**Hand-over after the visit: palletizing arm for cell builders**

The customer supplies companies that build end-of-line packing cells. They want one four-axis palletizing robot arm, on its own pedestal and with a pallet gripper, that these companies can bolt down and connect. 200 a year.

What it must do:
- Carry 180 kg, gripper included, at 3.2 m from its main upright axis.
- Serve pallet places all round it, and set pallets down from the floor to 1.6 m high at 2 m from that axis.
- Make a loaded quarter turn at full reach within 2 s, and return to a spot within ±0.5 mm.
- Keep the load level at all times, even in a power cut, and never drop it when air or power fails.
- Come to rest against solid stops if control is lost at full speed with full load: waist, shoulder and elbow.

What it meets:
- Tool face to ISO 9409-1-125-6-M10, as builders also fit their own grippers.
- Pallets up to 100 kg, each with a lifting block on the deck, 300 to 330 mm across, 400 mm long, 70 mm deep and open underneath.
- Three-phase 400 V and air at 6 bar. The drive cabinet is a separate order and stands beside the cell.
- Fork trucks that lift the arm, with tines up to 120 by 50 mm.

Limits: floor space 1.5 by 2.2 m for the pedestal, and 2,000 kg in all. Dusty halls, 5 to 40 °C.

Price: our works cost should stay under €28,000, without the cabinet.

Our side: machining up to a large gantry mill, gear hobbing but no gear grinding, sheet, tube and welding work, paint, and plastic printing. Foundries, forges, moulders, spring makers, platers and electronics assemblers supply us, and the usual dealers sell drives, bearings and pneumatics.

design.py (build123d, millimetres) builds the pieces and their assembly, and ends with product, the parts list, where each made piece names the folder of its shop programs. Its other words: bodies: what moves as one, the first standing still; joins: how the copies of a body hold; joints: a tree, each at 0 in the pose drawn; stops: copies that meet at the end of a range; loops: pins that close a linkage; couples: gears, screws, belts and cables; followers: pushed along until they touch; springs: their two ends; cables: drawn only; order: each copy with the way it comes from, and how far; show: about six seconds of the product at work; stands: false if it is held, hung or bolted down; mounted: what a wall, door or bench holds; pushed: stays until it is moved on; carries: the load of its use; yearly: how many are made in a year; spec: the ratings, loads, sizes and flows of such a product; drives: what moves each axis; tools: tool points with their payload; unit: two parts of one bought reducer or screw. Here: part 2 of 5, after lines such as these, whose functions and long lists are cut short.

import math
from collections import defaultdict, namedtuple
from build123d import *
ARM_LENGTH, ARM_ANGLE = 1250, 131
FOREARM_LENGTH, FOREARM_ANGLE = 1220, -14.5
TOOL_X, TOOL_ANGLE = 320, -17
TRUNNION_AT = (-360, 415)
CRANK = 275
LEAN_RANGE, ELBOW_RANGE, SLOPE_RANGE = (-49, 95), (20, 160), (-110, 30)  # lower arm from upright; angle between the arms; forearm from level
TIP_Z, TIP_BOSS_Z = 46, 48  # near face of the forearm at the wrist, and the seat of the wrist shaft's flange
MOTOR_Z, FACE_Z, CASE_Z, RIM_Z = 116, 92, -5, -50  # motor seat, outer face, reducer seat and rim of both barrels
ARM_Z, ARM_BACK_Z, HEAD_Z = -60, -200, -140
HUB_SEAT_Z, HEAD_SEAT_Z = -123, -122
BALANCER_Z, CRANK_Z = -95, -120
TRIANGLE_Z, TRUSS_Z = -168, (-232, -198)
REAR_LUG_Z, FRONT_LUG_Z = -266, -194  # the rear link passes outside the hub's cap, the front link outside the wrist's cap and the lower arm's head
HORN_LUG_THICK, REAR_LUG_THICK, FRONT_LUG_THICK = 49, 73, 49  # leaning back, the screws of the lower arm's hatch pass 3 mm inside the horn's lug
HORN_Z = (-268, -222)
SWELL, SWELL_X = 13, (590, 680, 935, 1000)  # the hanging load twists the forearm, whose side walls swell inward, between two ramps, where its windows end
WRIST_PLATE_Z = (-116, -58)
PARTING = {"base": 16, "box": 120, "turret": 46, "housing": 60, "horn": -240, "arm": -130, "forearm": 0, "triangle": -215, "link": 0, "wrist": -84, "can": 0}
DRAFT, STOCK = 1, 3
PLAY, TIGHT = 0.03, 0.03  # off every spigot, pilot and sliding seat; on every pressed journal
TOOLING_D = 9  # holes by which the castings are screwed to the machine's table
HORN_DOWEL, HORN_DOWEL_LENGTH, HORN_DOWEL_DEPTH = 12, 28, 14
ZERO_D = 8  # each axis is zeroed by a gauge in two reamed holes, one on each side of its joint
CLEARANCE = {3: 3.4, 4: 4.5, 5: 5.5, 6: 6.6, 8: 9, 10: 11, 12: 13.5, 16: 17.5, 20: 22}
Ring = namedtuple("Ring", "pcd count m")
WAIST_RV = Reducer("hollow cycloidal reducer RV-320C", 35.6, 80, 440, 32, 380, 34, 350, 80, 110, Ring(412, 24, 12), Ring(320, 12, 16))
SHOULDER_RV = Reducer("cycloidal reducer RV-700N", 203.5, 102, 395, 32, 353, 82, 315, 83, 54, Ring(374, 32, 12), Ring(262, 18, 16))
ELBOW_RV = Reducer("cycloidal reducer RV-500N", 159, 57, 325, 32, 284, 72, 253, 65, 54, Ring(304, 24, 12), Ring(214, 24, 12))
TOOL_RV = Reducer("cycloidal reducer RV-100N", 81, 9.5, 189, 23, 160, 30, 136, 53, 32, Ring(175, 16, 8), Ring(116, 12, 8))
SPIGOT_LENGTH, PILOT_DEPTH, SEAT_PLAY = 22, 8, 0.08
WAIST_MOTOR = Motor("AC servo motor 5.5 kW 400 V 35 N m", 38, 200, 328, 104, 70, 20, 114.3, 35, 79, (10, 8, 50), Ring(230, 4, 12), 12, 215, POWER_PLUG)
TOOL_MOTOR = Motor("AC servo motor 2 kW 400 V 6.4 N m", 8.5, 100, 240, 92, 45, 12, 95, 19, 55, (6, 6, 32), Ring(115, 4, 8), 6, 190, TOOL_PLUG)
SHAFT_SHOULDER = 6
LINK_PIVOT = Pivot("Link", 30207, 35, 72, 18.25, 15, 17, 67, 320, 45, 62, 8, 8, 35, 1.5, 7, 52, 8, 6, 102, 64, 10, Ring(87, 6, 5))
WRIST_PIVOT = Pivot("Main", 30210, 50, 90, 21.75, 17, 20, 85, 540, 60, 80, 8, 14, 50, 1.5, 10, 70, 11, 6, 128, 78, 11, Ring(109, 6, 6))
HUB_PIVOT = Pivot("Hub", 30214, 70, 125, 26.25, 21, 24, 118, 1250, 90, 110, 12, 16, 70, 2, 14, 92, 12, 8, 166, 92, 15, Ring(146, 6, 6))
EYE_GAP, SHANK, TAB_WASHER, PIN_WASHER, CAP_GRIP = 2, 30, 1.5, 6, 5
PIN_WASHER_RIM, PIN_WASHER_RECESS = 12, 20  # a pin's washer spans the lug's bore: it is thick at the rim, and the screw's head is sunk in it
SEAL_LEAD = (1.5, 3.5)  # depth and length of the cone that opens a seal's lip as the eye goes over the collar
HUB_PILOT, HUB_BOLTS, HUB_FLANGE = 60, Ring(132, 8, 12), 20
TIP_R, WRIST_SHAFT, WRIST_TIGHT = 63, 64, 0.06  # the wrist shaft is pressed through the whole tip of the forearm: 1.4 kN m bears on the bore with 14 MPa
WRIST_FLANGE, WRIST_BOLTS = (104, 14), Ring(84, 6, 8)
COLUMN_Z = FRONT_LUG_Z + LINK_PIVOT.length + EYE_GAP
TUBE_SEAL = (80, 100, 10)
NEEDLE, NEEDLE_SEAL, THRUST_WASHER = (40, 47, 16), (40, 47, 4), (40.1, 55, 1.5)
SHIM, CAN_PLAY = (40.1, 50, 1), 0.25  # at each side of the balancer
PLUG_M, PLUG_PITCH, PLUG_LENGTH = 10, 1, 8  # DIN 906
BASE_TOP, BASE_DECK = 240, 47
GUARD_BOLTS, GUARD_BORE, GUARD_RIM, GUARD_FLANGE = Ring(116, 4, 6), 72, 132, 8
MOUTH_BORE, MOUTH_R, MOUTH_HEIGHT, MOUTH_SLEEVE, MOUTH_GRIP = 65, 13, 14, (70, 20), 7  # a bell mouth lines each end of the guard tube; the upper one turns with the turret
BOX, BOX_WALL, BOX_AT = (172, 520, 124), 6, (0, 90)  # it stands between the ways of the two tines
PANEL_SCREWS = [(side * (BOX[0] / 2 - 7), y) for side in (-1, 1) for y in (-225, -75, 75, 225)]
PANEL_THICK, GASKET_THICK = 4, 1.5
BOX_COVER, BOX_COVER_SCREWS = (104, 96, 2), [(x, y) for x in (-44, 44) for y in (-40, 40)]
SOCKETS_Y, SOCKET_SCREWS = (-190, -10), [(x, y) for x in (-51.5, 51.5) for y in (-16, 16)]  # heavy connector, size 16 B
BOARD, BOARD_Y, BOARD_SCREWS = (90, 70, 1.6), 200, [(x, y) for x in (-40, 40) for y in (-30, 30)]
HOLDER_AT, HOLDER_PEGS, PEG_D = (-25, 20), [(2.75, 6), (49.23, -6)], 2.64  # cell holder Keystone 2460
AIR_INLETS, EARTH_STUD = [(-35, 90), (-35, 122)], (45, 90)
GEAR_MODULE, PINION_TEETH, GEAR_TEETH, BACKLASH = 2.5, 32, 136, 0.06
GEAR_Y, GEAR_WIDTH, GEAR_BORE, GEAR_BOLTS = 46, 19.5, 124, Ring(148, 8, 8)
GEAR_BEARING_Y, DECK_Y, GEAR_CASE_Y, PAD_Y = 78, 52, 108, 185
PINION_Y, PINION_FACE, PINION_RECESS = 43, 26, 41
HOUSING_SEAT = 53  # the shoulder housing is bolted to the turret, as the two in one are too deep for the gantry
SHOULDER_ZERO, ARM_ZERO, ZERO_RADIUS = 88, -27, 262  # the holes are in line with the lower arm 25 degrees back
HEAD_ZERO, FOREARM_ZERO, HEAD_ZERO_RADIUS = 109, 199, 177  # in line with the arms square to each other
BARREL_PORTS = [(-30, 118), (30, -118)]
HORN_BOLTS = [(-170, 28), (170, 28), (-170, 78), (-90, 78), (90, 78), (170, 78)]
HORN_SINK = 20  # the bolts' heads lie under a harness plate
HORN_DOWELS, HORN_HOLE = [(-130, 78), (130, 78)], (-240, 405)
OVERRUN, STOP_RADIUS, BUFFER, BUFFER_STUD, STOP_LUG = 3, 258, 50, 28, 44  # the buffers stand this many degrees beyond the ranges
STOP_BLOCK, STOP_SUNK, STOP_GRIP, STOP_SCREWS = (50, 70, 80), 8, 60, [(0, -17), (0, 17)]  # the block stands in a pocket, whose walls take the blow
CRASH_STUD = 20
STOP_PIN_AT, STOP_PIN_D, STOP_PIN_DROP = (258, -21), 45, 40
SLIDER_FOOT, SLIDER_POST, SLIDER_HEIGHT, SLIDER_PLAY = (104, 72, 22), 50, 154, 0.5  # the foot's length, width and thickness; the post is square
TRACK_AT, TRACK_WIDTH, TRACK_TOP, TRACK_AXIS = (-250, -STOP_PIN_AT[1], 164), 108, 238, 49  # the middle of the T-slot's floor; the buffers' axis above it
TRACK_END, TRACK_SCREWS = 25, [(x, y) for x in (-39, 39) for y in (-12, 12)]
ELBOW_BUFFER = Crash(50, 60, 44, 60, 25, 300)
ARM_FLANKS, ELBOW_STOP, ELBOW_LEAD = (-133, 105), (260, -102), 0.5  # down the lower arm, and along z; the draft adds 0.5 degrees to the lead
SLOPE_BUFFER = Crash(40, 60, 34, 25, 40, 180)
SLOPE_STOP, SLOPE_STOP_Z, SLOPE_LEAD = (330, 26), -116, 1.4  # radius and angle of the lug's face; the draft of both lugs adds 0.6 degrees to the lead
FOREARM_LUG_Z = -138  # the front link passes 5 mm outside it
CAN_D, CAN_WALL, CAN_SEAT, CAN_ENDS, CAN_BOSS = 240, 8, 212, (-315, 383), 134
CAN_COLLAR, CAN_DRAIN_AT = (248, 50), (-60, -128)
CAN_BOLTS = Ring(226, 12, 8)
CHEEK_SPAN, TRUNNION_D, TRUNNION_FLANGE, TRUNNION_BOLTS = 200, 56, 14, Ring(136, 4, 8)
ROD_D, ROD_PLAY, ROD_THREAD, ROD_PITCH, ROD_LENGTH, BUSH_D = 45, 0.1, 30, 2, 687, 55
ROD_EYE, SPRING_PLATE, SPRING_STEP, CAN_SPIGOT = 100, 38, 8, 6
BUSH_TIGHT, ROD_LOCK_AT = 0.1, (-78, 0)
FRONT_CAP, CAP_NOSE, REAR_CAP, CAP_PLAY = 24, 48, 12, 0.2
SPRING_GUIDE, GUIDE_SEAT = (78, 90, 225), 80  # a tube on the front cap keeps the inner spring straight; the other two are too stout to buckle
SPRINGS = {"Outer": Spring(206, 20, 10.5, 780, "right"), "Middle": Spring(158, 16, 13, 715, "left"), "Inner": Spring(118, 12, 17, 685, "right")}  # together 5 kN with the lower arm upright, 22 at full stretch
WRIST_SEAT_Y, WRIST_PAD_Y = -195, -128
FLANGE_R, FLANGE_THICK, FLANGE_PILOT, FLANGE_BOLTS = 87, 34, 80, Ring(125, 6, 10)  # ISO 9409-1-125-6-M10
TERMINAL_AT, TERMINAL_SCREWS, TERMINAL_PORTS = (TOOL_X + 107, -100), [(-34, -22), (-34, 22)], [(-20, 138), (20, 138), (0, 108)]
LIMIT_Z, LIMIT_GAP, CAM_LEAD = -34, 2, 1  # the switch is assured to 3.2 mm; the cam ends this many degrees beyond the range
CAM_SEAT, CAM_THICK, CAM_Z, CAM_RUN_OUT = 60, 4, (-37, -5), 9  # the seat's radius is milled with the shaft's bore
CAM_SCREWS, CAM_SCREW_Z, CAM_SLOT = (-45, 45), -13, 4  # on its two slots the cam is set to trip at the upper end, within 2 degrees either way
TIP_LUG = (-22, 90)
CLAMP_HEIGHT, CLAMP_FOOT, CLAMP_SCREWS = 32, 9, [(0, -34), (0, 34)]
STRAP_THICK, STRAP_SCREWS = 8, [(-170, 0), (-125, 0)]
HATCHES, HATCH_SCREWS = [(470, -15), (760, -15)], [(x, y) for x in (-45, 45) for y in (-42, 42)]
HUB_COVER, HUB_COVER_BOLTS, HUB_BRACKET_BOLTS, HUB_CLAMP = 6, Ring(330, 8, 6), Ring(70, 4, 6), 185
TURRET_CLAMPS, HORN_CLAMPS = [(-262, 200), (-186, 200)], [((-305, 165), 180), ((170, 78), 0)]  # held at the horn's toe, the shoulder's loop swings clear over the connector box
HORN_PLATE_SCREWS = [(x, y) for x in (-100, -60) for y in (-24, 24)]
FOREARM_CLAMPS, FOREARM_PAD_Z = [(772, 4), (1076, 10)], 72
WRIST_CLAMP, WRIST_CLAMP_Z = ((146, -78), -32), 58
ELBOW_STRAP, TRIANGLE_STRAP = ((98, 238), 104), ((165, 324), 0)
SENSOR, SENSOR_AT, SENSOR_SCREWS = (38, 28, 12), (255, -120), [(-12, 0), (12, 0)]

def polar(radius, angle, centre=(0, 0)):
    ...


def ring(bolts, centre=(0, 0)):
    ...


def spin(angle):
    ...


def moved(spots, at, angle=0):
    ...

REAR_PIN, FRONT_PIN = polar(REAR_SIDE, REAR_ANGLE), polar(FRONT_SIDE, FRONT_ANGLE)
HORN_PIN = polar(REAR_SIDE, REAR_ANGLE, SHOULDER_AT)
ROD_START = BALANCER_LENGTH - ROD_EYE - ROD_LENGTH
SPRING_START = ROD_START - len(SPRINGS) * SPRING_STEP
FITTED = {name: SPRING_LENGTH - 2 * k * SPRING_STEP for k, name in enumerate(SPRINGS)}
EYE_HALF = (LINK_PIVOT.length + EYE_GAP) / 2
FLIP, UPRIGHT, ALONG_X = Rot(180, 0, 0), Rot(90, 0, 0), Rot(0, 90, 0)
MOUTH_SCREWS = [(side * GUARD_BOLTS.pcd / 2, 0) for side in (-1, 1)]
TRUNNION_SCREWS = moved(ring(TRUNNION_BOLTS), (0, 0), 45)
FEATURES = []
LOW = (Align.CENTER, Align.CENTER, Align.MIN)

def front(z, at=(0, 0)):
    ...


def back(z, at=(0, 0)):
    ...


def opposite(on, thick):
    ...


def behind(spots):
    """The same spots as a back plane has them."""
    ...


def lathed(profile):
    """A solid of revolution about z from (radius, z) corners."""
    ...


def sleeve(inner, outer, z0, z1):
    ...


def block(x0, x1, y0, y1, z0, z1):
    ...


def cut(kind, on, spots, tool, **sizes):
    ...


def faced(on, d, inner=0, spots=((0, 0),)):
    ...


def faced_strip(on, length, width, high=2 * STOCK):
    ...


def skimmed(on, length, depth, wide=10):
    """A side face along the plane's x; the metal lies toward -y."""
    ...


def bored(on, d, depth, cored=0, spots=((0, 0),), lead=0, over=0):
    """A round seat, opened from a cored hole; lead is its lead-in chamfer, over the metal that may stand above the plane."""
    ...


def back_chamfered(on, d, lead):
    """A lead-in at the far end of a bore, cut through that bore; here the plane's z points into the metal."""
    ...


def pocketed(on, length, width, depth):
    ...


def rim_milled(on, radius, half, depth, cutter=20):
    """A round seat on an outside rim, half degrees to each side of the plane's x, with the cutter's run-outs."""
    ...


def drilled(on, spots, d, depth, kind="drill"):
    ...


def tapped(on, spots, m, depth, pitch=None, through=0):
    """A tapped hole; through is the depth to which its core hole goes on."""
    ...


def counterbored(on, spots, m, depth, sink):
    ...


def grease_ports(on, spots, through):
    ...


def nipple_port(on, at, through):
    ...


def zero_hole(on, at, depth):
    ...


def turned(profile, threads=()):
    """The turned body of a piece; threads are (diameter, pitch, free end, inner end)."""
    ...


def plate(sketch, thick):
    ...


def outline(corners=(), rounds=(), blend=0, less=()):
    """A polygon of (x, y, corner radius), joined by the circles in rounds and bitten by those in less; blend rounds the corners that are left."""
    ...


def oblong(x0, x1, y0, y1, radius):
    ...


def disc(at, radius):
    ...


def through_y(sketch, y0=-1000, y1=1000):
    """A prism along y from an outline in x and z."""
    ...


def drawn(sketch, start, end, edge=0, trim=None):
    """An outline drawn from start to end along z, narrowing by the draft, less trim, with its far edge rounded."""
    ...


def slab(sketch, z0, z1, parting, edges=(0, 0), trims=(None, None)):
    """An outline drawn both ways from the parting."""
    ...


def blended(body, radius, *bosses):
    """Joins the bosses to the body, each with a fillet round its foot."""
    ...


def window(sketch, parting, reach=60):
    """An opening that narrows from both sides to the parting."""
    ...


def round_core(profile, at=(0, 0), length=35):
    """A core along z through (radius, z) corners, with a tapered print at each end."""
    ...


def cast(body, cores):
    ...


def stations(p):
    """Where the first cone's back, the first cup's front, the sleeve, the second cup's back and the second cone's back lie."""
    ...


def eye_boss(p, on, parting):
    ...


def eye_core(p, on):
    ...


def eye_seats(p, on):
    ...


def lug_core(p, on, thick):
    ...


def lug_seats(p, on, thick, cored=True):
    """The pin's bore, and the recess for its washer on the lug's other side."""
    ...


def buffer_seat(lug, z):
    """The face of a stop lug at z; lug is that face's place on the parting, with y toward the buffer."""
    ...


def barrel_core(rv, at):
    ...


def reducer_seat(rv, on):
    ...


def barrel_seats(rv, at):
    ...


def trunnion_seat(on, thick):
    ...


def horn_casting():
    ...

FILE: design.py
def make_horn():
    outer, inner = HORN_Z
    with BuildPart() as horn:
        cast(*horn_casting())
        drilled(front(outer + 16), [(-170, 230), (-270, 250), (-170, 490), HORN_HOLE], TOOLING_D, 17, "tooling")
        faced_strip(front(inner, (-20, 56)), 480, 108)
        trunnion_seat(back(BALANCER_Z - CHEEK_SPAN, TRUNNION_AT), PARTING["horn"] - BALANCER_Z + CHEEK_SPAN)
        faced(back(REAR_LUG_Z, HORN_PIN), 130)
        lug_seats(LINK_PIVOT, back(REAR_LUG_Z, HORN_PIN), HORN_LUG_THICK)
        counterbored(back(outer), behind(HORN_BOLTS), 16, inner - outer + 6, HORN_SINK)
        drilled(front(inner), HORN_DOWELS, HORN_DOWEL, HORN_DOWEL_LENGTH - HORN_DOWEL_DEPTH + 2, "ream")
        tapped(back(outer), behind(s for at in HORN_CLAMPS for s in moved(HORN_PLATE_SCREWS, *at)), 6, 15)
        drilled(back(outer, HORN_HOLE), [(0, 0)], 20, 17)
    return horn.part


# ---- Arms
CRANK_EYE = back(CRANK_Z, (0, CRANK))
ARM_SEATS = [((0, 0), SHOULDER_RV), ((ARM_LENGTH, 0), ELBOW_RV)]
HUB_WEB_Z = CASE_Z - SHOULDER_RV.out - 14
HUB_WALL_R = 185  # the lower arm's hollow follows the hub round to both flanks, so that the hub's wall freezes evenly
ARM_PORTS = [(back(HUB_WEB_Z), [(-90, 0)]), (back(HEAD_SEAT_Z, (ARM_LENGTH, 0)), [(0, -88.5), (0, 88.5)])]  # grease pumped in beside the motors leaves here, having passed through the reducers


def lower_arm_casting():
    p, head, wall, (fore, aft) = PARTING["arm"], (ARM_LENGTH, 0), 10, ARM_FLANKS
    shape = outline([(0, fore), (ARM_LENGTH, fore), (ARM_LENGTH, aft), (0, aft)], [(0, 0, 190), (*head, 168)], 260)

    def ramp(inset):
        return through_y(outline([(820 - inset, ARM_BACK_Z - 30), (700, ARM_BACK_Z + inset), (850, ARM_BACK_Z + inset, 120), (985, HEAD_Z + inset, 120), (1500, HEAD_Z + inset), (1500, ARM_BACK_Z - 30)]))

    body = slab(shape, ARM_BACK_Z, ARM_Z, p, (8, 12), (ramp(0), None))
    body = blended(body, 5, slab(outline([(-150, 100, 10), (150, 100, 10), (52, CRANK + 28, 10), (-52, CRANK + 28, 10)]), -172, CRANK_Z - 5, p, (4, 3)))
    body += eye_boss(WRIST_PIVOT, CRANK_EYE, p)
    body += [slab(disc(polar(ZERO_RADIUS, ARM_ZERO), 18), p - 8, ARM_Z + 1, p, (4, 3)),
             Pos(*head) * spin(HEAD_ZERO) * slab(outline([(150, -15, 4), (254, -10, 8), (254, 10, 8), (150, 15, 4)]), p - 5, ARM_Z - 16, p, (3, 3))]
    end = ARM_LENGTH - 165
    inside = outline([(0, fore + wall), (end, fore + wall, 30), (end, aft - wall, 30), (0, aft - wall)], less=[(0, 0, HUB_WALL_R)], blend=12)
    hollow = slab(inside, ARM_BACK_Z + wall, ARM_Z - wall, -100, (8, 8), (ramp(wall), None))
    hollow += [Pos(*at) * lathed([(0, ARM_BACK_Z - 50), (26, ARM_BACK_Z - 50), (29, p), (0, p)]) for at in HATCHES]
    hollow -= drawn(oblong(STOP_RADIUS - 18, STOP_RADIUS + 18, -36, 36, 16), ARM_Z, ARM_Z - 44, 5)
    hollow -= [drawn(oblong(STOP_RADIUS - 48, STOP_RADIUS + 48, fore - 10, aft + 10, 6), ARM_Z, ARM_Z - 22, 5)]
    hollow -= Pos(ARM_LENGTH - ELBOW_STOP[0], fore) * slab(oblong(-45, 45, -wall, wall + 6, 8), ARM_BACK_Z, ARM_Z, -100)  # the flank is thicker where the elbow's buffer meets it
    recesses = [lathed([(0, ARM_BACK_Z - 40), (150, ARM_BACK_Z - 40), (152, ARM_BACK_Z - 1), (151, HUB_SEAT_Z - 6), (148, HUB_SEAT_Z - STOCK), (113, HUB_SEAT_Z - STOCK), (103, HUB_WEB_Z), (0, HUB_WEB_Z)]),
                Pos(*head) * lathed([(0, HEAD_Z - 35), (124, HEAD_Z - 35), (126, HEAD_Z - 1), (124, HEAD_SEAT_Z - STOCK), (0, HEAD_SEAT_Z - STOCK)])]
    for at, rv in ARM_SEATS:
        r, floor = rv.carrier / 2 - STOCK, CASE_Z - rv.out + STOCK
        recesses.append(Pos(*at) * lathed([(0, floor), (r, floor), (r, ARM_Z + 1), (r - 2, ARM_Z + 35), (0, ARM_Z + 35)]))
    return body, [hollow, eye_core(WRIST_PIVOT, CRANK_EYE), *recesses]


def make_lower_arm():
    head, floor = (ARM_LENGTH, 0), CASE_Z - SHOULDER_RV.out
    with BuildPart() as arm:
        cast(*lower_arm_casting())
        drilled(front(CRANK_Z - 5), [(-80, 200), (80, 200)], TOOLING_D, 50, "tooling")
        drilled(front(ARM_Z), [polar(146, a, head) for a in (60, 180, 300)], TOOLING_D, ARM_Z - HEAD_Z + 1, "tooling")
        for at, rv in ARM_SEATS:
            faced(front(CASE_Z - rv.out, at), rv.carrier - 2 * STOCK - 1)
            bored(front(ARM_Z, at), rv.carrier + SEAT_PLAY, ARM_Z - CASE_Z + rv.out, rv.carrier - 2 * STOCK - 1, lead=1)
        bored(back(HUB_SEAT_Z - STOCK), 294, STOCK, 214)
        bored(back(HEAD_SEAT_Z - STOCK, head), 244, STOCK)
        bored(back(HEAD_SEAT_Z, head), HUB_PILOT, 8, lead=1)
        eye_seats(WRIST_PIVOT, CRANK_EYE)
        drilled(front(floor), ring(SHOULDER_RV.out_bolts), CLEARANCE[16], floor - HUB_SEAT_Z + 1)
        counterbored(back(HEAD_SEAT_Z, head), ring(ELBOW_RV.out_bolts), 12, CASE_Z - ELBOW_RV.out - HEAD_SEAT_Z + 4, 20)
        tapped(back(HEAD_SEAT_Z, head), ring(HUB_BOLTS), 12, 24)
        pocketed(front(ARM_Z, (STOP_RADIUS, 0)), STOP_BLOCK[0] + 21, STOP_BLOCK[1] + 0.1, STOP_SUNK)
        tapped(front(ARM_Z - STOP_SUNK, (STOP_RADIUS, 0)), STOP_SCREWS, 12, 25)
        tapped(back(ARM_BACK_Z), ring(HUB_COVER_BOLTS) + behind(s for at in HATCHES for s in moved(HATCH_SCREWS, at)), 6, 15)
        zero_hole(front(ARM_Z + 1), polar(ZERO_RADIUS, ARM_ZERO), 14)
        zero_hole(front(ARM_Z - 16), polar(HEAD_ZERO_RADIUS, HEAD_ZERO, head), 61)
        for (on, spots), (_, rv) in zip(ARM_PORTS, ARM_SEATS):
            grease_ports(on, spots, CASE_Z - rv.out - on.origin.Z + STOCK + 1)
    return arm.part


WRIST_LUG, TIP_BOSS = back(RIM_Z, (FOREARM_LENGTH, 0)), front(TIP_BOSS_Z, (FOREARM_LENGTH, 0))
LIMIT_ANGLE = sum(SLOPE_RANGE) / 2
CAM_HALF = SLOPE_RANGE[1] - LIMIT_ANGLE + CAM_LEAD
CAM_HOLES = [spin(angle) * Pos(CAM_SEAT, 0, CAM_SCREW_Z) * ALONG_X for angle in CAM_SCREWS]
ELBOW_LUG = spin(ELBOW_LEAD - ELBOW_RANGE[0]) * Pos(ELBOW_STOP[0], ELBOW_BUFFER.length - ARM_FLANKS[0], PARTING["forearm"]) * spin(180)


def forearm_casting():
    p, tip, wall = PARTING["forearm"], (FOREARM_LENGTH, 0), 10
    top, bottom = [(60, 184), (720, 90), (1000, 62), (FOREARM_LENGTH, 60)], [(60, -180), (560, -90), (900, -60), (FOREARM_LENGTH, -56)]

    def taper(inset, swell=()):
        start, end = 260, 1110
        slope = [(x, FACE_Z - (FACE_Z - TIP_Z) * (x - start) / (end - start) - inset - rise, radius) for x, rise, radius in ((start, 0, 900), *swell, (end, 0, 900))]
        return through_y(outline([(40, FACE_Z + 30), (40, FACE_Z - inset), *slope, (1400, TIP_Z - inset), (1400, FACE_Z + 30)]))

    flanks = [(*c, 1800) if 100 < c[0] < FOREARM_LENGTH else c for c in bottom + top[::-1]]
    body = slab(outline(flanks, [(0, 0, 195), (*tip, TIP_R)], 150), RIM_Z + 2, FACE_Z, p, (10, 14), (None, taper(0)))
    load_pad = slab(outline([(170, 140, 5), (280, 120, 5), (268, 178, 6), (180, 186, 6)]), -20, 50, p, (3, 3))
    body = blended(body, 8, drawn(oblong(-96, 96, -96, 96, 24), p, MOTOR_Z + STOCK, 2), load_pad)
    body = blended(body, 3, *(drawn(oblong(x - 20, x + 20, y - 44, y + 44, 8), 30, FOREARM_PAD_Z, 3) for x, y in FOREARM_CLAMPS))
    body += [drawn(disc(tip, 48), p, RIM_Z - STOCK, 2), drawn(disc(tip, 55), p, TIP_BOSS_Z + STOCK, 2)]
    body += Pos(*tip) * Pos(*TIP_LUG) * slab(outline([(-26, -40), (26, -40), (10, 14, 9), (-10, 14, 9)]), -8, 16, p, (2, 2))
    lug = [tuple((ELBOW_LUG * Pos(*at)).position)[:2] for at in ((44, 0), (-42, 0), (-42, -56))] + [polar(SLOPE_STOP[0] + along, SLOPE_STOP[1]) for along in (26, -34)]
    lug = outline([(*corner, 6) for corner in lug])  # the elbow's buffer hangs under it, and the slope's meets its back
    body = blended(body, 6, slab(lug, FOREARM_LUG_Z, p + 8, p, (2, 3)))
    body += drawn(outline([(204, 116, 8), (300, 100, 8), (304, 140, 8), (204, 150, 8)]), RIM_Z + 8, SLOPE_STOP_Z + 30, 5)  # a buttress behind the lug
    inside = [(60, -170), *((x, y - math.copysign(wall, y), 1800) for x, y in bottom[1:3]), (1160, -47, 20), (1160, 50, 20),
              *((x, y - wall, 1800) for x, y in top[2:0:-1]), (60, 174)]
    swell, floor = [(x, rise, 100) for x, rise in zip(SWELL_X, (0, SWELL, SWELL, 0))], RIM_Z + 2 + wall
    far_wall = through_y(outline([(40, RIM_Z - 30), (40, floor), *((x, floor + rise, radius) for x, rise, radius in swell), (1400, floor), (1400, RIM_Z - 30)]))
    hollow = slab(outline(inside, less=[(0, 0, 186)], blend=12), RIM_Z, FACE_Z - wall, p, (5, 5), (far_wall, taper(wall, swell)))
    hollow -= slab(outline([(130, 200), (160, 142, 20), (235, 128, 40), (280, 102, 40), (375, 88, 12), (400, 200)]), RIM_Z, FACE_Z, p)  # toward the lug the upper chord swells, so that a blow does not twist it
    hollow -= drawn(outline([(120, -60), (310, -10, 12), (380, 150), (120, 150)]), RIM_Z, RIM_Z + 32, 5)
    windows = [outline([(252, -84, 40), (730, -20, 22), (730, 32, 22), (252, 90, 40)]), oblong(815, 935, -24, 32, 27)]
    hollow += [slab(w, RIM_Z - 35, FACE_Z + 35, p) for w in windows]
    seat = WRIST_SHAFT / 2 - STOCK
    return body, [hollow, barrel_core(ELBOW_RV, (0, 0)), round_core([(seat, RIM_Z - STOCK - 1), (seat, TIP_BOSS_Z + STOCK + 1)], tip)]

def make_forearm():
    with BuildPart() as arm:
        cast(*forearm_casting())
        drilled(front(FACE_Z), BARREL_PORTS, TOOLING_D, 25, "tooling")
        drilled(front(TIP_Z), [(FOREARM_LENGTH - 85, 4)], TOOLING_D, TIP_Z - RIM_Z, "tooling")
        barrel_seats(ELBOW_RV, (0, 0))
        faced(WRIST_LUG, 100)
        faced(TIP_BOSS, 112)
        bored(TIP_BOSS, WRIST_SHAFT, TIP_BOSS_Z - RIM_Z + 0.5, WRIST_SHAFT - 2 * STOCK, lead=1)
        tapped(TIP_BOSS, ring(WRIST_BOLTS), WRIST_BOLTS.m, 23)
        rim_milled(WRIST_LUG, CAM_SEAT, CAM_HALF + CAM_RUN_OUT, CAM_Z[1] + 1 - RIM_Z)
        for hole in CAM_HOLES:
            tapped(Plane(Pos(FOREARM_LENGTH, 0) * hole), [(0, 0)], 4, 10)
        drilled(front(16, (FOREARM_LENGTH, 0)), [TIP_LUG], ZERO_D, 25)
        zero_hole(back(RIM_Z + 2, polar(HEAD_ZERO_RADIUS, FOREARM_ZERO)), (0, 0), 14)
        tapped(buffer_seat(ELBOW_LUG, ELBOW_STOP[1]), [(0, 0)], 10, BUFFER_STUD + 3)
        tapped(front(FOREARM_PAD_Z), [s for at in FOREARM_CLAMPS for s in moved(CLAMP_SCREWS, at)], 6, 10)
        tapped(front(FACE_Z), moved(STRAP_SCREWS, *ELBOW_STRAP), 8, 14)
        grease_ports(front(FACE_Z), BARREL_PORTS, 25)
    return arm.part


# ---- Levelling linkage
HUB_EYE, REAR_LUG, FRONT_LUG = back(TRIANGLE_Z), back(REAR_LUG_Z, REAR_PIN), front(FRONT_LUG_Z, FRONT_PIN)
SLOPE_LUG = spin(SLOPE_RANGE[1] + SLOPE_LEAD + SLOPE_STOP[1]) * Pos(SLOPE_STOP[0], SLOPE_BUFFER.length, PARTING["triangle"]) * spin(180)


def triangle_casting():
    p = PARTING["triangle"]
    shape = outline([(0, -28), (332, 286), (322, 340), (-120, 350, 2500), (-600, 384), (-625, 326)], [(0, 0, 78), (*REAR_PIN, 48), (*FRONT_PIN, 48)], 60)
    bays = [[(-452, 322, 14), (-452, 284, 14), (-322, 212, 10), (-226, 316, 8)], [(-190, 312, 8), (-268, 222, 10), (-120, 122, 14), (-38, 226, 10)],
            [(-112, 312, 8), (8, 244, 20), (-40, 150, 20), (92, 108, 24), (282, 294, 16)]]
    truss = (slab(shape, *TRUSS_Z, p) - [window(outline(bay), p, 20) for bay in bays]).solid()
    body = truss.fillet(5, [e for f in truss.faces().filter_by(Plane.XY) for e in f.edges()])
    body = blended(body, 3.5, eye_boss(HUB_PIVOT, HUB_EYE, p), slab(disc(REAR_PIN, 53), REAR_LUG_Z - STOCK, REAR_LUG_Z + REAR_LUG_THICK, p, (2, 3)),
                   slab(disc(FRONT_PIN, 53), FRONT_LUG_Z - FRONT_LUG_THICK, FRONT_LUG_Z + STOCK, p, (3, 2)))
    seat = [(*tuple((SLOPE_LUG * Pos(along, 0)).position)[:2], 6) for along in (28, -46)]
    ramp = through_y(outline([(-200, TRUSS_Z[1] + 4), (-10, TRUSS_Z[1] + 24, 60), (80, SLOPE_STOP_Z + 24, 20), (200, SLOPE_STOP_Z + 24), (200, 0), (-200, 0)]))
    body += slab(outline([*seat, (136, 370, 8), (-20, 340, 200), (-190, 346, 8), (-190, 320, 8), (-20, 315, 200)]), TRUSS_Z[0] + 4, SLOPE_STOP_Z + 30, p, (3, 3), (None, ramp))
    return body, [eye_core(HUB_PIVOT, HUB_EYE), lug_core(LINK_PIVOT, REAR_LUG, REAR_LUG_THICK), lug_core(LINK_PIVOT, FRONT_LUG, FRONT_LUG_THICK)]


def make_triangle():
    with BuildPart() as triangle:
        cast(*triangle_casting())
        drilled(front(TRUSS_Z[1]), [(-500, 325), (-160, 105), (220, 318), (125, 112)], TOOLING_D, 35, "tooling")
        eye_seats(HUB_PIVOT, HUB_EYE)
        for lug, thick in ((REAR_LUG, REAR_LUG_THICK), (FRONT_LUG, FRONT_LUG_THICK)):
            faced(lug, 110)
            lug_seats(LINK_PIVOT, lug, thick)
        tapped(back(TRUSS_Z[0]), behind(moved(STRAP_SCREWS, *TRIANGLE_STRAP)), 8, 14)
        tapped(buffer_seat(SLOPE_LUG, SLOPE_STOP_Z), [(0, 0)], 10, CRASH_STUD + 3)
    return triangle.part


def link_casting(length, width, eyes, panels):
    body = slab(outline([(0, -width / 2), (length, -width / 2), (length, width / 2), (0, width / 2)], [(0, 0, 47), (length, 0, 47)], 90), -18, 18, 0, (5, 5))
    for side, count in zip((-1, 1), panels):
        for k in range(count):
            start, end = (100 + n * (length - 200) / count for n in (k, k + 1))
            body -= drawn(oblong(start + 8, end - 8, 10 - width / 2, width / 2 - 10, 12), side * 19, side * 11, 4)
    return blended(body, 5, *(eye_boss(LINK_PIVOT, eye, 0) for eye in eyes)), [eye_core(LINK_PIVOT, eye) for eye in eyes]


REAR_LINK = (ARM_LENGTH, 58, (back(EYE_HALF), back(EYE_HALF, (ARM_LENGTH, 0))), (3, 0))  # length, width, eyes, and the sunk panels of the far and the near face
FRONT_LINK = (FOREARM_LENGTH, 50, (front(-EYE_HALF), back(EYE_HALF, (FOREARM_LENGTH, 0))), (3, 1))


def link(length, width, eyes, panels):
    with BuildPart() as bar:
        cast(*link_casting(length, width, eyes, panels))
        drilled(back(-11), [(x, 0) for x in (130, 200, length - 200, length - 130)], 6.6, 30, "tooling")
        for eye in eyes:
            eye_seats(LINK_PIVOT, eye)
    return bar.part


def make_rear_link():
    return link(*REAR_LINK)


def make_front_link():
    return link(*FRONT_LINK)


WRIST_EYE, COLUMN_LUG = back(RIM_Z), back(COLUMN_Z, FRONT_PIN)
WRIST_FILLER, WRIST_ZERO = front(106, (TOOL_X, WRIST_SEAT_Y + 30)), back(WRIST_PLATE_Z[0] - 2, (TOOL_X, WRIST_SEAT_Y + 30))
LIMIT_SEAT = spin(LIMIT_ANGLE - 90) * Pos(0, CAM_SEAT + CAM_THICK + LIMIT_GAP + SENSOR[1] / 2, LIMIT_Z)
WRIST_ROOF = Plane((TOOL_X, WRIST_SEAT_Y + TOOL_RV.back + 6, 0), x_dir=(1, 0, 0), z_dir=(0, -1, 0))


def wrist_casting():
    p, (far, near), (px, py) = PARTING["wrist"], WRIST_PLATE_Z, FRONT_PIN
    shape = outline([(-26, -52), (150, -168, 40), (TOOL_X - 99, -168, 10), (TOOL_X - 99, -190, 8), (TOOL_X + 99, -190, 8), (TOOL_X + 99, -40, 60), (384, 60, 60), (384, py + 56, 34), (px - 60, py + 56, 34), (px - 60, -50, 50), (92, 52, 120), (0, 58)],
                    [(0, 0, 60)], 20)
    body = slab(shape, far, near, p, (5, 5))
    body -= drawn(outline([(76, 34, 10), (66, -86, 14), (156, -142, 14), (262, -138, 10), (256, -68, 14)]), near + 1, p + 3, 5)
    body = blended(body, 3.5, eye_boss(WRIST_PIVOT, WRIST_EYE, p)) + slab(disc(FRONT_PIN, 52), COLUMN_Z - STOCK, near + 2, p, (2, 3))
    (cx, cy), angle = WRIST_CLAMP
    body = blended(body, 3, Pos(cx, cy) * spin(angle) * drawn(oblong(-14, 14, -54, 46, 8), p, WRIST_CLAMP_Z, 2))
    body += LIMIT_SEAT * drawn(oblong(-20, 20, -11, 15, 5), p - LIMIT_Z, 0, 2)
    nose = through_y(outline([(TOOL_X - 106, p), (TOOL_X - 104, far - 2, 4), (TOOL_X + 104, far - 2, 4), (TOOL_X + 106, p), (TOOL_X + 102, 104, 100), (TOOL_X - 102, 104, 100)]))
    body += slab(oblong(TOOL_X - 120, TOOL_X + 120, WRIST_SEAT_Y - 5.5, WRIST_PAD_Y - 16, 6), far - 6, 110, p) & nose
    body += drawn(oblong(TOOL_X - 30, TOOL_X + 30, WRIST_SEAT_Y - 5, WRIST_PAD_Y - 17, 8), p, WRIST_FILLER.origin.Z)
    body += drawn(oblong(TOOL_X - 55, TOOL_X + 55, WRIST_PAD_Y - 40, WRIST_PAD_Y + 5, 5), p, 53, 2)
    seat, shaft, floor = TOOL_RV.spigot / 2 - STOCK, TOOL_MOTOR.spigot / 2 - STOCK, WRIST_SEAT_Y + TOOL_RV.back + 6
    room = through_y(disc((TOOL_X, 0), seat), WRIST_SEAT_Y - 20, floor) + through_y(disc((TOOL_X, 0), shaft), WRIST_SEAT_Y, WRIST_PAD_Y + 10)
    room += slab(oblong(TOOL_X - 85, TOOL_X + 85, WRIST_SEAT_Y - 50, WRIST_SEAT_Y + 6, 6), p - 5, 85, p) - body
    room += drawn(oblong(TOOL_X - 50, TOOL_X + 50, WRIST_PAD_Y - 4, WRIST_PAD_Y + 40, 5), p, 50) - body
    return body, [room, eye_core(WRIST_PIVOT, WRIST_EYE), lug_core(LINK_PIVOT, COLUMN_LUG, near + 2 - COLUMN_Z)]


def make_wrist():
    far, near = WRIST_PLATE_Z
    under = Plane((TOOL_X, WRIST_SEAT_Y, 0), x_dir=(1, 0, 0), z_dir=(0, -1, 0))
    pad = Plane((TOOL_X, WRIST_PAD_Y, 0), x_dir=(1, 0, 0), z_dir=(0, 1, 0))
    with BuildPart() as wrist:
        cast(*wrist_casting())
        drilled(front(near), [(310, 120), (310, -40), (104, 0), (225, -95)], 6.6, near - far + 2, "tooling")
        drilled(pad.offset(5), ring(TOOL_MOTOR.bolts), 6.8, 38, "tooling")
        eye_seats(WRIST_PIVOT, WRIST_EYE)
        faced(COLUMN_LUG, 110)
        lug_seats(LINK_PIVOT, COLUMN_LUG, near + 2 - COLUMN_Z)
        faced(under, 320, TOOL_RV.spigot - 2 * STOCK)
        reducer_seat(TOOL_RV, under)
        skimmed(front(54, (TOOL_X, WRIST_PAD_Y)), 112, 106, 8)
        bored(WRIST_ROOF, TOOL_MOTOR.spigot, WRIST_PAD_Y - WRIST_SEAT_Y - TOOL_RV.back - 5, TOOL_MOTOR.spigot - 2 * STOCK, lead=0.5)
        back_chamfered(opposite(pad, 0), TOOL_MOTOR.spigot, 1)
        tapped(pad, ring(TOOL_MOTOR.bolts), 8, 16, through=33)
        tapped(front(WRIST_CLAMP_Z), moved(CLAMP_SCREWS, *WRIST_CLAMP), 6, 12)
        tapped(front(near, TERMINAL_AT), TERMINAL_SCREWS, 6, 15)
        grease_ports(WRIST_FILLER, [(0, 0)], 32)
        zero_hole(WRIST_ZERO, (0, 0), 14)
        tapped(Plane(LIMIT_SEAT), SENSOR_SCREWS, 4, 11)
        grease_ports(WRIST_ROOF, ring(TOOL_MOTOR.bolts), 12)  # plugs shut the motor's screw holes off from the grease
    return wrist.part


# ---- Balancer
CAN_DRAIN = Plane((*CAN_DRAIN_AT, 0), x_dir=(1, 0, 0), z_dir=(0, -1, 0))


def can_casting():
    (rear, nose), r, seat = CAN_ENDS, CAN_D / 2, CAN_SEAT / 2 - STOCK
    collar, start = CAN_COLLAR[0] / 2, nose - CAN_COLLAR[1]
    shell = lathed([(0, rear - 10), (r, rear - 10), (r, start - 4), (collar, start), (collar, nose + 10), (0, nose + 10)])
    body = ALONG_X * shell & slab(oblong(rear - STOCK - 1, nose + STOCK + 1, -CAN_D, CAN_D, 10), -CAN_D, CAN_D, 0)
    body = blended(body, 8, slab(disc((0, 0), 35), -CAN_BOSS - STOCK, CAN_BOSS + STOCK, 0, (2, 2)))
    body += CAN_DRAIN.location * lathed([(0, 0), (11, 0), (14, -12), (0, -12)])
    belt = [(r - CAN_WALL - thicker, x) for x, thicker in ((-50, 0), (-28, 4), (28, 4), (50, 0))]  # it backs the two bearings' seats
    bore = [(seat, rear - STOCK - 2), (seat, rear + 28), (r - CAN_WALL, rear + 50), *belt, (r - CAN_WALL, nose - 50), (seat, nose - 28), (seat, nose + STOCK + 2)]
    return body, [ALONG_X * round_core(bore, length=70)]


def make_balancer_can():
    seat = NEEDLE[2] + NEEDLE_SEAL[2] + 0.5
    with BuildPart() as can:
        cast(*can_casting())
        for end, way in zip(CAN_ENDS, (-1, 1)):
            mouth = Plane((end, 0, 0), x_dir=(0, 0, -1), z_dir=(way, 0, 0))
            faced(mouth, CAN_COLLAR[0] + 2)
            bored(mouth, CAN_SEAT, 40, lead=1)
            tapped(mouth, ring(CAN_BOLTS), 8, 17)
        for boss in (front(CAN_BOSS), back(-CAN_BOSS)):
            faced(boss, 68)
            bored(boss, NEEDLE[1] - 0.02, seat, lead=0.5)  # N6
            bored(boss.offset(-seat), NEEDLE[0] + 3, SHIM[2] + 0.5)  # room for the tip of a trunnion that needs no shim
        grease_ports(CAN_DRAIN, [(0, 0)], 19)
    return can.part


def cap_steps(z, way):
    """The steps that centre the springs, from the outer spring's seat at z."""
    return [(s.outer / 2 - s.wire - 1, z + way * (k + top) * SPRING_STEP) for k, s in enumerate(SPRINGS.values()) for top in (0, 1)]


BUSH_Z, GUIDE_Z = (-50, 26), -CAN_SPIGOT - len(SPRINGS) * SPRING_STEP
ROD_NIPPLE = Plane((0, 45, BUSH_Z[1] + 6), x_dir=(1, 0, 0), z_dir=(0, 1, 0))  # it feeds the room between bush and wiper


def make_front_cap():
    rim, spigot, bore, boss = CAN_COLLAR[0] / 2, (CAN_SEAT - CAP_PLAY) / 2, BUSH_D / 2, (GUIDE_SEAT + 3 * TIGHT) / 2
    with BuildPart() as cap:
        turned([(bore, CAP_NOSE - 1), (bore + 1, CAP_NOSE), (44, CAP_NOSE), (45, CAP_NOSE - 1), (45, FRONT_CAP), (rim - 2, FRONT_CAP), (rim, FRONT_CAP - 2), (rim, 0),
                (spigot, 0), (spigot, 1 - CAN_SPIGOT), (spigot - 1, -CAN_SPIGOT), *cap_steps(-CAN_SPIGOT, -1),
                (boss, GUIDE_Z), (boss, BUSH_Z[0] + 1), (boss - 1, BUSH_Z[0]), (bore + 1, BUSH_Z[0]), (bore, BUSH_Z[0] + 1)])
        drilled(front(FRONT_CAP), ring(CAN_BOLTS), CLEARANCE[8], FRONT_CAP + 1)
        nipple_port(ROD_NIPPLE, (0, 0), 19)
    return cap.part


def make_spring_guide():
    bore, r, length, seat = SPRING_GUIDE[0] / 2, SPRING_GUIDE[1] / 2, SPRING_GUIDE[2], GUIDE_SEAT / 2
    depth = GUIDE_Z - BUSH_Z[0] + 1
    with BuildPart() as guide:
        turned([(seat + 1, 0), (r, 0), (r, length - 12), (r - 4, length), (bore, length), (bore, depth), (seat, depth), (seat, 1)])
    return guide.part


def make_rear_cap():
    spigot, r = (CAN_SEAT - CAP_PLAY) / 2, CAN_D / 2
    with BuildPart() as cap:
        turned([(0, REAR_CAP), (r - 1, REAR_CAP), (r, REAR_CAP - 1), (r, 0), (spigot, 0), (spigot, 1 - CAN_SPIGOT), (spigot - 1, -CAN_SPIGOT), (spigot - 8, -CAN_SPIGOT), (spigot - 8, 0), (0, 0)])
        drilled(front(REAR_CAP), ring(CAN_BOLTS), CLEARANCE[8], REAR_CAP + 1)
        tapped(front(REAR_CAP), [(0, 0)], PLUG_M, REAR_CAP + 2, PLUG_PITCH)
    return cap.part


def make_guide_bush():
    bore, seat, length = (ROD_D + BUSH_TIGHT) / 2, (BUSH_D + BUSH_TIGHT) / 2, BUSH_Z[1] - BUSH_Z[0]  # pressed in, the bore closes to its nominal size
    with BuildPart() as bush:
        turned([(bore + 1, -4), (33, -4), (33, 0), (seat, 0), (seat, length - 2), (seat - 0.6, length), (bore + 1, length), (bore, length - 1), (bore, -3)])
    return bush.part


def threaded_end(d, pitch, shoulder, tip):
    """Corners from a shoulder, through the relief, to the chamfered tip of a thread."""
    way, r = math.copysign(1, tip - shoulder), d / 2
    root = r - 0.75 * pitch
    return [(root, shoulder), (root, shoulder + way * 2.5 * pitch), (r, shoulder + way * 2.5 * pitch), (r, tip - way * pitch), (r - pitch, tip)]


def make_balancer_rod():
    r, rear, nose = (ROD_D - ROD_PLAY) / 2, -SPRING_PLATE - 20, ROD_LENGTH + 40
    with BuildPart() as rod:
        turned([(0, rear), *threaded_end(ROD_THREAD, ROD_PITCH, 0, rear)[::-1], (r - 1, 0), (r, 3), (r, ROD_LENGTH - 3), (r - 1, ROD_LENGTH), *threaded_end(ROD_THREAD, ROD_PITCH, ROD_LENGTH, nose), (0, nose)],
               [(ROD_THREAD, ROD_PITCH, rear, -2.5 * ROD_PITCH), (ROD_THREAD, ROD_PITCH, nose, ROD_LENGTH + 2.5 * ROD_PITCH)])
    return rod.part


def make_spring_plate():
    bore, r, seat = ROD_THREAD / 2 + 0.25, SPRINGS["Outer"].outer / 2 + 2, SPRING_START - ROD_START
    with BuildPart() as piston:
        turned([(bore, -SPRING_PLATE), (r - 1, -SPRING_PLATE), (r, 1 - SPRING_PLATE), (r, seat), *cap_steps(seat, 1), (bore + 0.5, 0), (bore, -0.5)])
    return piston.part


def spring(name):
    size = SPRINGS[name]
    with BuildPart() as coil:
        add(sleeve(size.outer - 2 * size.wire, size.outer, 0, FITTED[name]))
    return coil.part


def make_outer_spring():
    return spring("Outer")


def make_middle_spring():
    return spring("Middle")


def make_inner_spring():
    return spring("Inner")


def make_rod_eye():
    thick = 2 * (BALANCER_Z - CRANK_Z)
    shape = outline([(-ROD_EYE, -28, 6), (0, -34), (0, 34), (-ROD_EYE, 28, 6)], [(0, 0, 46)], 30)
    with BuildPart() as eye:
        FEATURES.append(dict(kind="block", face=shape.face(), thick=thick))
        extrude(shape, thick)
        lug_seats(WRIST_PIVOT, back(0), thick, cored=False)
        tapped(Plane((-ROD_EYE, 0, thick / 2), x_dir=(0, 1, 0), z_dir=(-1, 0, 0)), [(0, 0)], ROD_THREAD, 44, ROD_PITCH)
        tapped(front(thick), [ROD_LOCK_AT], 8, 14)
    return eye.part


TRUNNION_TOP = TRUNNION_FLANGE + 8


def make_trunnion():
    body, journal, shoulder = (TRUNNION_D - PLAY) / 2, (NEEDLE[0] - 0.01) / 2, CAN_BOSS - CHEEK_SPAN + CAN_PLAY + THRUST_WASHER[2] + SHIM[2]
    tip = CAN_BOSS - CHEEK_SPAN - NEEDLE_SEAL[2] - NEEDLE[2]
    with BuildPart() as pin:
        turned([(0, TRUNNION_TOP), (33, TRUNNION_TOP), (36, TRUNNION_FLANGE), (79, TRUNNION_FLANGE), (81, TRUNNION_FLANGE - 2), (81, 0), (body, 0), (body, shoulder + 1), (body - 1, shoulder),
                (journal, shoulder), (journal, tip + 2), (journal - 0.6, tip), (0, tip)])
        counterbored(front(TRUNNION_FLANGE), TRUNNION_SCREWS, 8, TRUNNION_FLANGE + 1, 7)
        tapped(front(TRUNNION_FLANGE), ring(TRUNNION_BOLTS)[1::2], 8, TRUNNION_FLANGE + 3)  # for the screws that draw it out
        nipple_port(front(TRUNNION_TOP), (0, 0), 16)
        drilled(back(tip), [(0, 0)], 8, 8 - tip)  # the grease comes out behind the needles
        add(lathed([(0, 8), (4, 8), (0, 10.4)]), mode=Mode.SUBTRACT)
    return pin.part


# ---- Pivot pins, sleeves and caps
def cone_seats(p):
    """Diameter, start and end of the two seats: the first cone is pressed on, and the second slides up to the spacer, against which the nut clamps it."""
    collar, _, first, _, end = stations(p)
    return (p.bore + TIGHT, collar, first), (p.bore - PLAY / 2, first, end + 1 - 2.5 * p.pitch)


def journal(p):
    (tight, collar, first), (easy, _, relief) = cone_seats(p)
    end = stations(p)[-1]
    tip = end + TAB_WASHER + p.nut_w + 2
    profile = [(p.collar / 2, collar - SEAL_LEAD[1]), (p.collar / 2 - SEAL_LEAD[0], collar), (tight / 2, collar), (tight / 2, first - 1), (easy / 2, first), (easy / 2, relief), *threaded_end(p.thread, p.pitch, relief, tip), (0, tip)]
    return profile, [(p.thread, p.pitch, tip, end + 1)], tip


def tab_slot(p, tip):
    length = tip - stations(p)[-1] + 0.5
    cut("slot", Plane((p.thread / 2, 0, tip), x_dir=(0, 0, -1), z_dir=(1, 0, 0)), [(0, 0)],
        block(-1, length, -p.tab / 2, p.tab / 2, -3, 5) + Pos(length, 0) * sleeve(0, p.tab, -3, 5), width=p.tab, length=length, depth=3, over=(p.bore - p.thread) / 2)


def pivot_pin(p):
    profile, threads, tip = journal(p)
    r = (p.bore - PLAY) / 2
    with BuildPart() as pin:
        turned([(0, -SHANK), (r - 1, -SHANK), (r, 1 - SHANK), (r, 0), (p.collar / 2, 0), *profile], threads)
        tapped(back(-SHANK), [(0, 0)], 12, 27)
        tab_slot(p, tip)
    return pin.part


def make_link_pin():
    return pivot_pin(LINK_PIVOT)


def make_main_pin():
    return pivot_pin(WRIST_PIVOT)


def make_wrist_shaft():
    profile, threads, tip = journal(WRIST_PIVOT)
    r, rim, seat = (WRIST_SHAFT + WRIST_TIGHT) / 2, WRIST_FLANGE[0] / 2, RIM_Z - TIP_BOSS_Z
    head = seat - WRIST_FLANGE[1]
    with BuildPart() as shaft:
        turned([(0, head), (rim - 1, head), (rim, head + 1), (rim, seat), (r, seat), (r, -2), (r - 0.6, 0), (WRIST_PIVOT.collar / 2, 0), *profile], threads)
        counterbored(back(head), ring(WRIST_BOLTS), WRIST_BOLTS.m, WRIST_FLANGE[1] + 1, WRIST_FLANGE[1] - CAP_GRIP)
        tab_slot(WRIST_PIVOT, tip)
    return shaft.part


def make_hub_shaft():
    profile, threads, tip = journal(HUB_PIVOT)
    foot, r = TRIANGLE_Z - HEAD_SEAT_Z, (HUB_PILOT - PLAY) / 2
    with BuildPart() as shaft:
        turned([(0, foot - 6), (r - 1, foot - 6), (r, foot - 5), (r, foot), (80, foot), (80, foot + HUB_FLANGE - 1), (79, foot + HUB_FLANGE), (HUB_PIVOT.collar / 2, foot + HUB_FLANGE), *profile], threads)
        drilled(back(foot), ring(HUB_BOLTS), CLEARANCE[12], HUB_FLANGE + 1)
        tab_slot(HUB_PIVOT, tip)
    return shaft.part


def plain_ring(inner, outer, length):
    a, b = inner / 2, outer / 2
    with BuildPart() as piece:
        turned([(a, 0), (b, 0), (b, length - 0.5), (b - 0.5, length), (a + 0.5, length), (a, length - 0.5)])
    return piece.part


# Each sleeve is faced to fit, so that its cap seats and just holds the cups; all are drawn at their nominal length
def make_link_sleeve():
    return plain_ring(LINK_PIVOT.od - 10, LINK_PIVOT.od - 0.2, LINK_PIVOT.sleeve)


def make_main_sleeve():
    return plain_ring(WRIST_PIVOT.od - 11, WRIST_PIVOT.od - 0.2, WRIST_PIVOT.sleeve)


def make_hub_sleeve():
    return plain_ring(HUB_PIVOT.od - 14, HUB_PIVOT.od - 0.2, HUB_PIVOT.sleeve)


# Each spacer is ground to the length that preloads its pair of bearings by 0.03; all are drawn at their nominal length
def cone_spacer(p):
    return plain_ring(p.bore + 0.2, p.bore + 9.5, p.sleeve + 2 * (p.width - p.cone))


def make_link_spacer():
    return cone_spacer(LINK_PIVOT)


def make_main_spacer():
    return cone_spacer(WRIST_PIVOT)


def make_hub_spacer():
    return cone_spacer(HUB_PIVOT)


def pin_washer(p):
    hole, recess, r = CLEARANCE[12] / 2, PIN_WASHER_RECESS / 2, (p.bore + 11) / 2
    with BuildPart() as washer:
        turned([(hole, 0), (r, 0), (r, PIN_WASHER_RIM - 0.5), (r - 0.5, PIN_WASHER_RIM), (recess + 0.5, PIN_WASHER_RIM), (recess, PIN_WASHER_RIM - 0.5),
                (recess, PIN_WASHER), (hole + 0.5, PIN_WASHER), (hole, PIN_WASHER - 0.5)])
    return washer.part


def make_link_washer():
    return pin_washer(LINK_PIVOT)


def make_main_washer():
    return pin_washer(WRIST_PIVOT)


def cap_nipple(p):
    return p.bore / 2 + 10, 0


def pivot_cap(p):
    r, spigot, reach = p.eye / 2 - 1, (p.od - 2 * PLAY) / 2, stations(p)[3] + p.cup - p.length
    room, floor = p.abutment / 2, journal(p)[2] + 1.5 - p.length
    with BuildPart() as cap:
        turned([(0, p.cap), (r - 1, p.cap), (r, p.cap - 1), (r, 0), (spigot, 0), (spigot, reach + 0.5), (spigot - 0.5, reach), (room, reach), (room, floor), (0, floor)])
        counterbored(front(p.cap), ring(p.bolts), p.bolts.m, p.cap + 0.5, p.cap - CAP_GRIP)
        nipple_port(front(p.cap), cap_nipple(p), 0)
    return cap.part


def make_link_cap():
    return pivot_cap(LINK_PIVOT)


def make_main_cap():
    return pivot_cap(WRIST_PIVOT)


def make_hub_cap():
    return pivot_cap(HUB_PIVOT)


# ---- Waist gears and guard tube
# The flanks bear 370 MPa at the rated torque and 590 at the peak, of the 780 that they endure.
# For want of a gear grinder the teeth are hobbed last, in steel that is hardened and tempered as sold, so that no quench warps them
def gear_corners(teeth):
    pitch = GEAR_MODULE * teeth / 2
    base, root, tip = pitch * math.cos(math.radians(20)), pitch - 1.25 * GEAR_MODULE, pitch + GEAR_MODULE + 0.2

    def half(r):
        roll = lambda radius: math.tan(a := math.acos(min(base / radius, 1))) - a
        return math.degrees((math.pi * GEAR_MODULE / 2 - BACKLASH) / (2 * pitch) + roll(pitch) - roll(r))

    flank = sorted({root, *(max(base, root) + (tip - max(base, root)) * k / 3 for k in range(4))})
    return [polar(r, 360 * k / teeth + side * half(r)) for k in range(teeth) for side in (-1, 1) for r in flank[::-side]]


def keyway(motor, z0, z1):
    return block(0, motor.shaft / 2 + motor.key[1] * 0.4 + 0.1, -motor.key[0] / 2, motor.key[0] / 2, z0, z1)


PINION_LENGTH = PAD_Y - SHAFT_SHOULDER - PINION_Y


def make_waist_pinion():
    tip, bore = GEAR_MODULE * (PINION_TEETH + 2) / 2, WAIST_MOTOR.shaft / 2
    with BuildPart() as pinion:
        turned([(24, 0), (tip, 0), (tip, PINION_FACE), (31, PINION_FACE), (31, PINION_LENGTH - 1), (30, PINION_LENGTH), (bore + 0.5, PINION_LENGTH), (bore, PINION_LENGTH - 0.5), (bore, PINION_RECESS), (24, PINION_RECESS)])
        extrude(outline(gear_corners(PINION_TEETH)), PINION_LENGTH, mode=Mode.INTERSECT)
        add(keyway(WAIST_MOTOR, 0, PINION_LENGTH), mode=Mode.SUBTRACT)
    return pinion.part


GEAR_HOLES = Ring(244, 8, 62)


def make_centre_gear():
    with BuildPart() as gear:
        extrude(outline(gear_corners(GEAR_TEETH)) & disc((0, 0), GEAR_MODULE * (GEAR_TEETH + 2) / 2), GEAR_WIDTH)
        with Locations(*ring(GEAR_HOLES)):
            Hole(GEAR_HOLES.m / 2)
        drilled(front(GEAR_WIDTH), ring(GEAR_BOLTS), CLEARANCE[8], GEAR_WIDTH + 1, "tooling")
        bored(front(GEAR_WIDTH), GEAR_BORE, GEAR_WIDTH + 0.5, GEAR_BORE - 4)
    return gear.part


def make_guard_tube():
    r, bore, top = (TUBE_SEAL[0] - PLAY) / 2, GUARD_BORE / 2, BASE_DECK + WAIST_RV.out + GEAR_CASE_Y - 2
    with BuildPart() as tube:
        turned([(bore + 3, -GUARD_FLANGE), (GUARD_RIM / 2, -GUARD_FLANGE), (GUARD_RIM / 2, 0), (r, 0), (r, top - 3), (r - 1, top), (bore + 1.5, top), (bore, top - 1.5), (bore, 3 - GUARD_FLANGE)])
        drilled(back(-GUARD_FLANGE), ring(GUARD_BOLTS), CLEARANCE[6], GUARD_FLANGE + 1)
        tapped(back(-GUARD_FLANGE), MOUTH_SCREWS, 6, GUARD_FLANGE + 2)
    return tube.part

def make_bell_mouth():
    bore, rim, (neck, length) = MOUTH_BORE / 2, MOUTH_BORE / 2 + MOUTH_R + 1.5, MOUTH_SLEEVE
    with BuildPart() as mouth:
        with BuildSketch():
            SlotOverall(GUARD_RIM + 4, 36)
            Circle(neck / 2, mode=Mode.SUBTRACT)
        extrude(amount=MOUTH_GRIP)
        with BuildSketch(Plane.XZ):
            add(outline([(bore, -length, 2), (neck / 2, -length), (neck / 2, 0), (rim, 0), (rim, MOUTH_HEIGHT, 1), (bore, MOUTH_HEIGHT, MOUTH_R)]))
        revolve(axis=Axis.Z)
        with Locations(*MOUTH_SCREWS):
            Hole(CLEARANCE[6] / 2)
    return mouth.part


def make_tool_flange():
    rim, recess, pilot = -5, TOOL_RV.carrier / 2, FLANGE_PILOT / 2
    with BuildPart() as flange:
        turned([(0, 0), (recess, 0), (recess, rim + 1), (recess + 1, rim), (74, rim), (74, 3), (FLANGE_R, 3), (FLANGE_R, FLANGE_THICK - 10), (80, FLANGE_THICK - 8), (80, FLANGE_THICK - 1), (79, FLANGE_THICK),
                (pilot + 1, FLANGE_THICK), (pilot, FLANGE_THICK - 1), (pilot, FLANGE_THICK - 8), (0, FLANGE_THICK - 8)])
        counterbored(front(FLANGE_THICK), ring(TOOL_RV.out_bolts), 8, FLANGE_THICK + 1, 12)
        tapped(front(FLANGE_THICK), ring(FLANGE_BOLTS), 10, 18)
        drilled(front(FLANGE_THICK), [FLANGE_DOWEL], 10, 12, "ream")
        drilled(back(0), [(-42, 0)], 8, FLANGE_DRAIN.origin.Z)
        grease_ports(FLANGE_DRAIN, [(0, 0)], 51)
        zero_hole(FLANGE_ZERO, (0, 0), 12)
    return flange.part


FLANGE_DOWEL = (FLANGE_BOLTS.pcd / 2, 0)
FLANGE_DRAIN, FLANGE_ZERO = (Plane(spin(turn) * Pos(FLANGE_R, 0, 13) * ALONG_X) for turn in (180, -90))  # the drain lies under the reducer's lowest gears


def make_stop_block():
    with BuildPart() as stop:
        Box(*STOP_BLOCK, align=LOW)
        counterbored(front(STOP_BLOCK[2]), STOP_SCREWS, 12, STOP_BLOCK[2] + 1, STOP_BLOCK[2] - STOP_GRIP)
    return stop.part


def make_stop_pin():
    r = STOP_PIN_D / 2 + TIGHT
    with BuildPart() as pin:
        turned([(0, -STOP_PIN_DROP), (r - 1, -STOP_PIN_DROP), (r, 1 - STOP_PIN_DROP), (r, HOUSING_SEAT - 3), (r - 0.8, HOUSING_SEAT), (0, HOUSING_SEAT)])
    return pin.part


def make_stop_slider():
    """x runs along the track, y up."""
    (long, wide, thick), post = SLIDER_FOOT, SLIDER_POST / 2
    half = [(long / 2, 0, 3), (long / 2, thick, 3), (post, thick, 11), (post, SLIDER_HEIGHT, 3)]
    shape = outline(half + [(-x, *rest) for x, *rest in half[::-1]])
    with BuildPart() as slider:
        FEATURES.append(dict(kind="block", face=shape.face(), thick=wide))
        extrude(shape, wide / 2, both=True)
        for flank in (front(post, (0, (thick + SLIDER_HEIGHT) / 2 + 2)), back(-post, (0, (thick + SLIDER_HEIGHT) / 2 + 2))):
            faced_strip(flank, long, SLIDER_HEIGHT - thick + 4, wide / 2 - post)
    return slider.part


def make_track_end():
    x, y = TRACK_WIDTH / 2, TRACK_TOP - TRACK_AT[2] - TRACK_AXIS
    with BuildPart() as end:
        flat(oblong(-x, x, -y, y, 4), TRACK_END, (TRACK_SCREWS, CLEARANCE[12]))
        tapped(front(TRACK_END), [(0, 0)], 10, TRACK_END + 3)
    return end.part


def make_slope_cam():
    with BuildPart() as cam:
        with BuildSketch(Plane(spin(-CAM_HALF) * UPRIGHT)), Locations((CAM_SEAT, CAM_Z[0])):
            Rectangle(CAM_THICK, CAM_Z[1] - CAM_Z[0], align=Align.MIN)
        revolve(axis=Axis.Z, revolution_arc=2 * CAM_HALF)
        with BuildSketch(*CAM_HOLES):
            SlotCenterToCenter(CAM_SLOT, CLEARANCE[4], rotation=90)
        extrude(amount=2 * CAM_THICK, both=True, mode=Mode.SUBTRACT)
    return cam.part


# ---- Sheet and plate
def flat(shape, thick, *holes):
    """A cut plate with round holes, given as (spots, diameter)."""
    plate(shape, thick)
    for spots, d in holes:
        drilled(front(thick), spots, d, thick + 1)


def panel_outline():
    return oblong(-BOX[0] / 2, BOX[0] / 2, -BOX[1] / 2, BOX[1] / 2, 16)


def make_connector_panel():
    with BuildPart() as panel:
        flat(panel_outline() - [oblong(-43, 43, y - 18, y + 18, 3) for y in SOCKETS_Y], PANEL_THICK, (PANEL_SCREWS, CLEARANCE[5]), (AIR_INLETS, 16.5))
        tapped(front(PANEL_THICK), [s for y in SOCKETS_Y for s in moved(SOCKET_SCREWS, (0, y))], 4, PANEL_THICK + 2)
        tapped(front(PANEL_THICK), moved(BOARD_SCREWS, (0, BOARD_Y)), 3, PANEL_THICK + 2)
        tapped(front(PANEL_THICK), [EARTH_STUD], 6, PANEL_THICK + 2)
    return panel.part


# The screws squeeze the gasket by 0.25; it is drawn as cut
def make_panel_gasket():
    x, y = BOX[0] / 2 - 14, BOX[1] / 2 - 10
    with BuildPart() as gasket:
        flat(panel_outline() - oblong(-x, x, -y, y, 10), GASKET_THICK, (PANEL_SCREWS, CLEARANCE[5]))
    return gasket.part


def make_box_cover():
    x, y, thick = BOX_COVER
    with BuildPart() as cover:
        flat(oblong(-x / 2, x / 2, -y / 2, y / 2, 4), thick, (BOX_COVER_SCREWS, CLEARANCE[4]))
    return cover.part


def make_battery_board():
    with BuildPart() as board:
        Box(*BOARD, align=LOW)
        with Locations(*BOARD_SCREWS):
            Hole(1.6)
        with Locations(*moved(HOLDER_PEGS, HOLDER_AT)):
            Hole(PEG_D / 2)
    return board.part


def make_hub_cover():
    with BuildPart() as cover:
        flat(disc((0, 0), 178), HUB_COVER, (ring(HUB_COVER_BOLTS), CLEARANCE[6]), (ARM_PORTS[0][1], 18))
        tapped(front(HUB_COVER), ring(HUB_BRACKET_BOLTS), 6, HUB_COVER + 2)
    return cover.part


def make_hub_bracket():
    with BuildPart() as bracket:
        flat(outline([(-26, 0), (26, 0), (26, HUB_CLAMP + 48, 6), (-26, HUB_CLAMP + 48, 6)], [(0, 0, 74)], 8), STRAP_THICK, (ring(HUB_BRACKET_BOLTS), CLEARANCE[6]))
        tapped(front(STRAP_THICK, (0, HUB_CLAMP)), CLAMP_SCREWS, 6, STRAP_THICK + 2)
    return bracket.part


def make_arm_hatch():
    with BuildPart() as hatch:
        flat(oblong(-58, 58, -55, 55, 8), STRAP_THICK, (HATCH_SCREWS, CLEARANCE[6]))
        tapped(front(STRAP_THICK), CLAMP_SCREWS, 6, STRAP_THICK + 2)
    return hatch.part


def make_horn_plate():
    with BuildPart() as bracket:
        flat(outline([(-115, -38, 5), (-26, -38, 8), (-18, -46, 5), (18, -46, 5), (18, 46, 5), (-18, 46, 5), (-26, 38, 8), (-115, 38, 5)]), STRAP_THICK, (HORN_PLATE_SCREWS, CLEARANCE[6]))
        tapped(front(STRAP_THICK), CLAMP_SCREWS, 6, STRAP_THICK + 2)
    return bracket.part
